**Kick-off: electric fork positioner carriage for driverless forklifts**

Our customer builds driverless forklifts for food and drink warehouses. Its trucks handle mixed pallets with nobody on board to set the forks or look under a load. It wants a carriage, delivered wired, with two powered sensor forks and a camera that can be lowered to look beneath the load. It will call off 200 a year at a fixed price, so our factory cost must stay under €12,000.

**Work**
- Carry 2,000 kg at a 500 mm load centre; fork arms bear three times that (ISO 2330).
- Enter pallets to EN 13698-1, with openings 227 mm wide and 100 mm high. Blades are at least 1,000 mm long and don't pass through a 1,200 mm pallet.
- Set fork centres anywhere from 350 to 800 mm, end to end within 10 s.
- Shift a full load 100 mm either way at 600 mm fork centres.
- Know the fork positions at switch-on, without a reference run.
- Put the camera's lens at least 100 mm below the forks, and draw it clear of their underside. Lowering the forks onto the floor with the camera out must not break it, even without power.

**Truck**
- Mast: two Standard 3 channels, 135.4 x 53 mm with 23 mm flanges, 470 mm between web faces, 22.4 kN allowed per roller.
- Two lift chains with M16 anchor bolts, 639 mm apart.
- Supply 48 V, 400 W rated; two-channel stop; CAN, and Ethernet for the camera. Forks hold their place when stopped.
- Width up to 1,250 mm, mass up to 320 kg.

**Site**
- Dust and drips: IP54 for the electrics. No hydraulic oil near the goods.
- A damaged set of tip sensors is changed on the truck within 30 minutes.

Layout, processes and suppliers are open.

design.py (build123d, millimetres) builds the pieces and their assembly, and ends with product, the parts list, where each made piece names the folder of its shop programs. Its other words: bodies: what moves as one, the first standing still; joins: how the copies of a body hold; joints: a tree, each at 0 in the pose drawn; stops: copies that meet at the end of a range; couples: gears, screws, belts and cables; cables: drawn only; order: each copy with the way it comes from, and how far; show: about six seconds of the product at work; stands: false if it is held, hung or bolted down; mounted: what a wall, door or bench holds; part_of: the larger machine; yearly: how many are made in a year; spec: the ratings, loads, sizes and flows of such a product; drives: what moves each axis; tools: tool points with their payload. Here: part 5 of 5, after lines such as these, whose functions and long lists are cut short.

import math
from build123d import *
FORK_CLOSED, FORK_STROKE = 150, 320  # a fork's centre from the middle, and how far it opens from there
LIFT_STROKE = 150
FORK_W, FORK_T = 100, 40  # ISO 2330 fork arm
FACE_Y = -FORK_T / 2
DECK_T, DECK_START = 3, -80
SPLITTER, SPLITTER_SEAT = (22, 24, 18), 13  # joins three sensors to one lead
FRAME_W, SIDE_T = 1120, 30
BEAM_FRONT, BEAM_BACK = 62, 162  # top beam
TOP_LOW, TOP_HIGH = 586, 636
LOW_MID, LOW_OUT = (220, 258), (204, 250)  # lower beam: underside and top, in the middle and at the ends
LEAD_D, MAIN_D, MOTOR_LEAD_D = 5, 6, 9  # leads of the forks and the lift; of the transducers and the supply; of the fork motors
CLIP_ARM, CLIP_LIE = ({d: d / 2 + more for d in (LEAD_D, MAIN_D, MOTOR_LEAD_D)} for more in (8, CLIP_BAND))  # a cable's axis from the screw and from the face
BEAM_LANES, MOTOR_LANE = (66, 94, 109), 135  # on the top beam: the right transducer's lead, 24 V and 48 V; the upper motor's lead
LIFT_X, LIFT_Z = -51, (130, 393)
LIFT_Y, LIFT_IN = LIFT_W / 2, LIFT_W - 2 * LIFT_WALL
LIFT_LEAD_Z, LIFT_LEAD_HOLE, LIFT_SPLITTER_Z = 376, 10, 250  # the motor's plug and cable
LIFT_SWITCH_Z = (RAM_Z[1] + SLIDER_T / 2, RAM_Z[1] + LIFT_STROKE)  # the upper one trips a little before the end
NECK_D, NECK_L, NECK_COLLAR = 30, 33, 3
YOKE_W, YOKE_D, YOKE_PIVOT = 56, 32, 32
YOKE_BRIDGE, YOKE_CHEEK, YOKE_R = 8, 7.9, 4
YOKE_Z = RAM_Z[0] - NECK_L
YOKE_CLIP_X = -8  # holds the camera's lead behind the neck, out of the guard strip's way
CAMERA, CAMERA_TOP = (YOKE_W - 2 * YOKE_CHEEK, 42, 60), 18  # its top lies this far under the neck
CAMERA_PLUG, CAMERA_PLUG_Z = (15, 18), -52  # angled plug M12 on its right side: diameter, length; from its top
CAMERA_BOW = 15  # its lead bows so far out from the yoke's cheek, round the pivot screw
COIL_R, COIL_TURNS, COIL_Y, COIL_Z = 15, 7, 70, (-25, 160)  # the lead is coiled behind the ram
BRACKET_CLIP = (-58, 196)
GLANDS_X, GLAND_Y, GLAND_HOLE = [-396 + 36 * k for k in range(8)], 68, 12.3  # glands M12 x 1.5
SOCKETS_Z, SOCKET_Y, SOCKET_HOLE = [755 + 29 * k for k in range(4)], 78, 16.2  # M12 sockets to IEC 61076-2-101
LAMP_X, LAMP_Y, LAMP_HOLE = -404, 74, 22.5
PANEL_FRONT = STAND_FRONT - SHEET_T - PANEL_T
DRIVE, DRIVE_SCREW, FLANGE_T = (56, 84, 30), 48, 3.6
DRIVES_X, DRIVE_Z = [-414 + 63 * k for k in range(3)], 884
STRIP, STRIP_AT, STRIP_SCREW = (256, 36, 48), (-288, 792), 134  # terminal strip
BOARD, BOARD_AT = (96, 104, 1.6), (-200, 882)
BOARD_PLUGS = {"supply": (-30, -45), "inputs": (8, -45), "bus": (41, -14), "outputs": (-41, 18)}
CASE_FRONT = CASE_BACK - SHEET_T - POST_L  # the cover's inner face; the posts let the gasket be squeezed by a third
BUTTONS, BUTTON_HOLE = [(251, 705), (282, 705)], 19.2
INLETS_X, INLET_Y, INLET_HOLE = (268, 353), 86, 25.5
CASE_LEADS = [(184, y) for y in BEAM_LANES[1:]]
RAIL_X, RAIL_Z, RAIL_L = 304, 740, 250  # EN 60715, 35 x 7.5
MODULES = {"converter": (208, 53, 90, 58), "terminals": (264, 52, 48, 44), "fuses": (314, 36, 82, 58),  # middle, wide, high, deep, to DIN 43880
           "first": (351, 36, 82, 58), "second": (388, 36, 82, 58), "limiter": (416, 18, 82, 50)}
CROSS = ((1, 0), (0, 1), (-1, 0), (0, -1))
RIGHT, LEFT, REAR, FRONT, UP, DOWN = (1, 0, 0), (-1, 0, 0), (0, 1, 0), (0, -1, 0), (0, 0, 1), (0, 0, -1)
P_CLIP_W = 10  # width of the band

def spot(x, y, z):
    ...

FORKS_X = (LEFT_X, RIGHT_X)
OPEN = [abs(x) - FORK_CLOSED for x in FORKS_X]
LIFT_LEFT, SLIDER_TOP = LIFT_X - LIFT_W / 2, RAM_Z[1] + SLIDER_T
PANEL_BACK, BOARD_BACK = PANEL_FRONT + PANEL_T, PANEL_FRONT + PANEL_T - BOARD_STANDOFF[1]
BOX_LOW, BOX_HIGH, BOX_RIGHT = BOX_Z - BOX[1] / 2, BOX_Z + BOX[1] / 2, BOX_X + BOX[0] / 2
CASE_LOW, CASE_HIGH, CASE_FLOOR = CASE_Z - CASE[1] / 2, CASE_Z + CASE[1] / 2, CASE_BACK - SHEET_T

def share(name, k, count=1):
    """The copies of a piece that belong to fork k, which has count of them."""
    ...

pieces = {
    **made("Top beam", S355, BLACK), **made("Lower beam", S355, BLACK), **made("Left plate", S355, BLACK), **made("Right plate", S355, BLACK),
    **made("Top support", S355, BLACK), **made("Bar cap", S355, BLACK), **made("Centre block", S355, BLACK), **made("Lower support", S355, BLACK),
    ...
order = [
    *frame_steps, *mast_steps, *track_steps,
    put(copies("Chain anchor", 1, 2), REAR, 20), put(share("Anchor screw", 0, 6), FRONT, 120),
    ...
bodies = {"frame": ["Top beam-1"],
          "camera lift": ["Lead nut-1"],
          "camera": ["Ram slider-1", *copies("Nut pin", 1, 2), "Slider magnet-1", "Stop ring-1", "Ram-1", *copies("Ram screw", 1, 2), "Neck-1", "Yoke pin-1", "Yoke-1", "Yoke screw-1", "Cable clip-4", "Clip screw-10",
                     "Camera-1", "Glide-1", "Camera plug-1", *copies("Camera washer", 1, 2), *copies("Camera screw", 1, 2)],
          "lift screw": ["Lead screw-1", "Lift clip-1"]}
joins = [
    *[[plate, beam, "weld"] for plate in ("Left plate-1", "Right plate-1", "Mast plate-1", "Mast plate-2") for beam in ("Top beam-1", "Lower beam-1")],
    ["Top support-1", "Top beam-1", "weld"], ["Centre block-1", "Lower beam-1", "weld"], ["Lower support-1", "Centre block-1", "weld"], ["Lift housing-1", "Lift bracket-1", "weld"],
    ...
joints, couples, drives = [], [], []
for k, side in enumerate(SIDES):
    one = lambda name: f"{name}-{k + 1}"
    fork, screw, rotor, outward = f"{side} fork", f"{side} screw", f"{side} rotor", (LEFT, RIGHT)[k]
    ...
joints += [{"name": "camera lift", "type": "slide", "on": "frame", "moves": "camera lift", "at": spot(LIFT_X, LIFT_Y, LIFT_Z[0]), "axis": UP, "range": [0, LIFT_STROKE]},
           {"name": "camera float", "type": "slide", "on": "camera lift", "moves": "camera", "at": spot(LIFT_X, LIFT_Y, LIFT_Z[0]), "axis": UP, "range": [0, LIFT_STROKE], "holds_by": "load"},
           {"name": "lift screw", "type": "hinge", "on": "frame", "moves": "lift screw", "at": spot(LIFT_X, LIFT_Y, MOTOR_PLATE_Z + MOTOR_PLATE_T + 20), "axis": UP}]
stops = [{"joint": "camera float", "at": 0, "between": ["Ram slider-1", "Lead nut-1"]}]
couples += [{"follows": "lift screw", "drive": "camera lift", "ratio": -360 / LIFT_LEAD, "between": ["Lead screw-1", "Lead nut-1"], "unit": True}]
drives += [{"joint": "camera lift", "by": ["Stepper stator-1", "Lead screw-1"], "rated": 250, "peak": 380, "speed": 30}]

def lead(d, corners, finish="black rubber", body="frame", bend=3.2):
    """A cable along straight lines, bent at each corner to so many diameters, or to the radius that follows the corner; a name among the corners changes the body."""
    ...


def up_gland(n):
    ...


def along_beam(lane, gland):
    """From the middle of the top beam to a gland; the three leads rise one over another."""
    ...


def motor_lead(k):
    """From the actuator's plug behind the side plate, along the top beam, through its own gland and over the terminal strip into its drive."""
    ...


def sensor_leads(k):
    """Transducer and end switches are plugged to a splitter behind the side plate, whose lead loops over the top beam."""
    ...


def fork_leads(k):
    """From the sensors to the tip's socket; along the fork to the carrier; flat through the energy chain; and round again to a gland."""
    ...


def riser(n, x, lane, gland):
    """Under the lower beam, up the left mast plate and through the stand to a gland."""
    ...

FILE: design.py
def camera_lead():
    """It rises in front of the guard strip and crosses the yoke to a clip behind the neck; a coil, 35 long when shut, leads to the bracket's clip, and it goes on unbroken to the Ethernet socket."""
    x, clip_y, over = BRACKET_CLIP[0] - CLIP_ARM[LEAD_D], BEAM_FRONT + CLIP_LIE[LEAD_D], YOKE_Z - YOKE_BRIDGE / 2 + CLIP_ARM[LEAD_D]
    plug, outlet = LIFT_X + CAMERA[0] / 2 + CAMERA_PLUG[1] - 6, YOKE_Z - CAMERA_TOP + CAMERA_PLUG_Z + CAMERA_PLUG[0] / 2
    bow, lane = LIFT_X + YOKE_W / 2 + CAMERA_BOW, LIFT_Y + YOKE_D / 2 + CLIP_LIE[LEAD_D]
    head = lead(LEAD_D, [(plug, LIFT_Y, outlet), (plug, LIFT_Y, outlet + 6), (bow, LIFT_Y, outlet + 21), (bow, LIFT_Y - 8, over), (LIFT_X + NECK_D / 2 + 2, lane, over),
                         (LIFT_X + YOKE_CLIP_X - P_CLIP_W / 2, lane, over)], body="camera")
    quarters, rise = 4 * COIL_TURNS, (COIL_Z[1] - COIL_Z[0]) / (4 * COIL_TURNS)
    coil = [["camera" if n < quarters / 3 else "frame", spot(x - COIL_R * u, COIL_Y + COIL_R * v, round(COIL_Z[0] + n * rise, 2)), [round(w, 4) for w in Vector(v, u, 2 * rise / math.pi / COIL_R).normalized()]]
            for n, (u, v) in enumerate((CROSS * (COIL_TURNS + 1))[:quarters + 1])]
    tail = lead(LEAD_D, [(x, clip_y, BRACKET_CLIP[1] - 6), (x, clip_y, UNDER_BEAM + 4), *riser(1, x, 84, 4), (GLANDS_X[4], GLAND_Y, BOX_LOW + 16), (GLANDS_X[4] + 14, SOCKET_Y + 4, SOCKETS_Z[0]), (BOX_RIGHT - 15, SOCKET_Y, SOCKETS_Z[0])])
    return {**head, "through": head["through"] + coil + tail["through"]}


def terminal(name, off, y, way):
    """A point on a rail device's top (1) or underside (-1)."""
    x, _, high, _ = MODULES[name]
    return (x + off, y, RAIL_Z + way * high / 2)


def jumpers(d, a, b, y, way, *finishes):
    """Cores side by side between two rail devices, each given with its place along the rail, over their tops or under them."""
    ends = [terminal(*end, y, way) for end in (a, b)]
    z = way * (max(way * end[2] for end in ends) + 3 * d)
    return [lead(d, [(x, y + n * (d + 1), level) for x, level in (ends[0][::2], (ends[0][0], z), (ends[1][0], z), ends[1][::2])], finish, bend=3) for n, finish in enumerate(finishes)]


LIE, UNDER_BEAM = TOP_HIGH + CLIP_LIE[MAIN_D], LOW_MID[0] - 8  # heights of the leads on the top beam and under the lower one
CHAIN_STRAIGHT = FORK_STROKE / 2 + 10  # both runs of an energy chain together
STRIP_LOW, STRIP_HIGH = STRIP_AT[1] - STRIP[1] / 2, STRIP_AT[1] + STRIP[1] / 2
WIRE_Y, BOARD_FACE, CASE_RUN = PANEL_FRONT - 16, BOARD_BACK - BOARD[2], CASE_LOW + 20
plugs = {name: (BOARD_AT[0] + x, BOARD_FACE - 3, BOARD_AT[1] + y) for name, (x, y) in BOARD_PLUGS.items()}
socket_x, inlet_z = BOX_RIGHT - 15, CASE_HIGH - 14
RED, RETURN, BLUE, SHEATH = "red plastic", "black plastic", "blue plastic", "#77797b plastic"

# Rails. Red and black pairs are single cores; every other lead holds all the cores of its circuit, the return too
#   48 V, held to 8.1 A by the forks' speeds and ramps, on 1.5 mm2, which bears the motors' full 9.7 A, and 17.7 A for two seconds: truck battery > power inlet > terminals > fuse 16 A > both poles of contactors 1 and 2 > inrush limiter > gland 6 > terminal strip > the three drives.
#     The limiter charges the drives through 10 ohms, so the contactors close on 5 A.
#   24 V, 2.5 A: fuse 2 A > converter, which limits its current > terminals > gland 3 > terminal strip > signal board, the drives' logic, sensors, camera and lamp; it stays on at a stop.
#   5 V, 0.1 A: the signal board's own regulator.
#   Stop: the truck's two channels come in at the stop inlet and hold one contactor's coil each. Both mirror contacts go back in series on its other two poles, so a welded contactor bars the reset.
# Loads
#   Fork motors, 4 A and 8 A peak: one servo drive each, by a screened hybrid lead of 9 (3 x 1 mm2, 2 x 0.34 for the brake, 4 x 0.14 in a screen of their own for the encoder) from the rear cap's plug.
#   Brakes, 0.25 A: the signal board's outputs > both contactors' auxiliary contacts > the drives' plugs > the hybrid leads; a stop closes them whatever the board does.
#   Transducers and end switches, each on a plug: splitter > screened lead of 6 cores > glands 2 (left fork) and 1 (right fork) > the board's inputs.
#   Tip, range and pallet sensors: splitter and socket in the tip > coupling on the carrier > energy chain > glands 7 and 8 > the board's inputs.
#   Lift motor, 1.7 A, with its encoder: stepper drive, through gland 4; the lift switches share that lead. Camera: gland 5 > Ethernet socket, with its two supply cores on the terminal strip.
#   Jog buttons, which move a fork only while held: terminals > gland 3 > the board's inputs. Lamp: an output of the board. CAN: sockets > board > drives, the last of which ends the bus.
cables = [
    *[cable for k in (0, 1) for cable in (motor_lead(k), *sensor_leads(k), *fork_leads(k))],
    lead(4, [(LIFT_LEFT - 13.5, LIFT_Y, LIFT_LEAD_Z - 7), (LIFT_LEFT - 13.5, LIFT_Y, LIFT_SPLITTER_Z + SPLITTER[1] / 2)]),
    *[lead(3, [(LIFT_LEFT - 3, LIFT_Y, z - way * 7), (LIFT_LEFT - 3, LIFT_Y, LIFT_SPLITTER_Z + way * SPLITTER[1] / 2)]) for z, way in zip(LIFT_SWITCH_Z, (-1, 1))],
    lead(LEAD_D, [(LIFT_LEFT - 12, LIFT_Y, LIFT_SPLITTER_Z - SPLITTER[1] / 2), (LIFT_LEFT - 12, LIFT_Y, UNDER_BEAM), *riser(0, LIFT_LEFT - 12, 98, 3), *up_gland(3)]),
    camera_lead(),
    lead(2.5, [(socket_x, SOCKET_Y - 4, SOCKETS_Z[0]), (socket_x - 42, SOCKET_Y - 4, SOCKETS_Z[0]), (socket_x - 42, SOCKET_Y - 4, STRIP_LOW)], RED),
    *[lead(MAIN_D, [start, (*start[:2], CASE_RUN), (*out, CASE_RUN), (*out, LIE), *along_beam(lane, gland)], SHEATH)
      for lane, gland, start, out in ((1, 2, terminal("terminals", -22, BEAM_LANES[1], -1), CASE_LEADS[0]), (2, 5, terminal("limiter", 0, BEAM_LANES[2], -1), CASE_LEADS[1]))],
    *[lead(3, [(INLETS_X[0] + off, INLET_Y, inlet_z), terminal("terminals", INLETS_X[0] + off - MODULES["terminals"][0], INLET_Y, 1)], finish) for off, finish in ((-4, RED), (4, RETURN))],
    lead(5, [(INLETS_X[1], INLET_Y, inlet_z), terminal("first", INLETS_X[1] - MODULES["first"][0], INLET_Y, 1)], BLUE),
    *jumpers(3, ("terminals", 20), ("fuses", -6), 100, 1, RED, RETURN), *jumpers(3, ("fuses", 8), ("first", -6), 92, -1, RED, RETURN),
    *jumpers(3, ("first", 12), ("second", -6), 74, 1, RED, RETURN), *jumpers(3, ("second", 4), ("limiter", 0), 86, -1, RED, RETURN),
    *jumpers(2.5, ("converter", 0), ("fuses", 6), 109, 1, RED, RETURN), *jumpers(2.5, ("converter", 16), ("terminals", -18), 84, 1, RED, RETURN),
    *jumpers(3, ("terminals", 22), ("first", -12), 101, -1, BLUE), *jumpers(4, ("first", 6), ("second", -4), 102, 1, BLUE),  # brakes; second coil, brakes and mirror contacts
    *[lead(1.6, [(x + tab, CASE_FRONT + 35, z), (x + tab, CASE_FRONT + 42, z), (x + tab, CASE_FRONT + 42, RAIL_Z - MODULES["terminals"][2] / 2)], finish) for x, z in BUTTONS for tab, finish in ((-4.75, RED), (0, BLUE))],
    *[lead(5, [(x + off, WIRE_Y, STRIP_HIGH), (x + off, WIRE_Y, DRIVE_Z - DRIVE[1] / 2)], finish) for x in DRIVES_X for off, finish in ((16, RED), (4, SHEATH))],
    *[lead(d, [(*plugs[name][:2], STRIP_HIGH), plugs[name]], finish) for name, d, finish in (("supply", 3, RED), ("inputs", 5, SHEATH))],
    lead(2.5, [(socket_x, SOCKET_Y, SOCKETS_Z[1]), (STRIP_AT[0] + STRIP[0] / 2, SOCKET_Y, SOCKETS_Z[1])], BLUE),
    *[lead(2.5, [(socket_x, SOCKET_Y, z), (plugs["bus"][0] + 10, SOCKET_Y, z), (plugs["bus"][0], SOCKET_Y, plugs["bus"][2] + off), (*plugs["bus"][:2], plugs["bus"][2] + off)], BLUE) for z, off in zip(SOCKETS_Z[2:], (2, -2))],
    lead(3, [(plugs["outputs"][0], LAMP_Y + 3, STRIP_HIGH), (plugs["outputs"][0], LAMP_Y + 3, plugs["outputs"][2] - 6), (*plugs["outputs"][:2], plugs["outputs"][2] - 6)], RED),
    lead(2.5, [(LAMP_X, LAMP_Y, BOX_HIGH - 18), (LAMP_X, LAMP_Y, plugs["outputs"][2]), (plugs["outputs"][0], LAMP_Y, plugs["outputs"][2]), plugs["outputs"]], BLUE),
    *[lead(2.5, [(a + 12, PANEL_FRONT - DRIVE[2], DRIVE_Z - 36), (a + 12, 68, DRIVE_Z - 36), (b - 12, 68, DRIVE_Z - 36), (b - 12, PANEL_FRONT - DRIVE[2], DRIVE_Z - 36)], BLUE) for a, b in zip(DRIVES_X, DRIVES_X[1:])],
    lead(2.5, [(DRIVES_X[2] + 12, PANEL_FRONT - DRIVE[2], DRIVE_Z - 36), (DRIVES_X[2] + 12, 68, DRIVE_Z - 36), (plugs["bus"][0], 68, plugs["bus"][2] + 6), (*plugs["bus"][:2], plugs["bus"][2] + 6)], BLUE),
]

product = {
    "name": "Electric fork positioner carriage for a driverless forklift",
    "yearly": 200,
    "part_of": "driverless forklift",
    "stands": False,
    # The rollers take the moment in the truck's mast; the weight hangs on the truck's chains at the two anchors
    "mounted": [*share("Mast roller", 0, 4), *share("Side roller", 0, 4)],
    "pieces": pieces, "bodies": bodies, "joins": joins, "joints": joints, "stops": stops, "couples": couples, "drives": drives, "cables": cables, "order": order,
    "tools": [*[{"on": f"Fork-{k + 1}", "at": spot(x, FACE_Y - 500, FORK_T + DECK_T), "payload_kg": 1000} for k, x in enumerate(FORKS_X)],
              {"on": "Camera-1", "at": spot(LIFT_X, LIFT_Y - CAMERA[1] / 2, YOKE_Z - 63), "payload_kg": 0}],
    "show": [{"move": {"camera lift": LIFT_STROKE}, "seconds": 1},
             {"move": {"left fork": FORK_STROKE - OPEN[0], "right fork": FORK_STROKE - OPEN[1]}, "seconds": 2},
             {"move": {"left fork": 80, "right fork": 220}, "seconds": 1.2},
             {"move": {"left fork": 220, "right fork": 80}, "seconds": 1},
             {"move": {"left fork": 0, "right fork": 0, "camera lift": 0}, "seconds": 1.5}],
    # At the worst spacing that load gives 280 MPa in a fork's heel (yield 900) and 170 in a bar (750): both bear three times the load, as ISO 2330 asks of forks
    # Hung on its anchors, forks open or shifted aside, the frame (335) has up to 115, also beside the mast plates' welds, and 160 in the milled corner of a track's pocket
    # A quarter of a full pallet on a tip's nose gives 170 MPa in its half of the lap (650), 280 in the fork's, and 5 kN in each rear screw (17)
    "spec": {"grams": 285000, "volts": 48, "watts": 400, "size": [FRAME_W, None, None],
             "loads": [{"on": f"Fork-{k + 1}", "newtons": 9810, "way": DOWN, "at": spot(x, FACE_Y - 500, FORK_T)} for k, x in enumerate(FORKS_X)]},
}
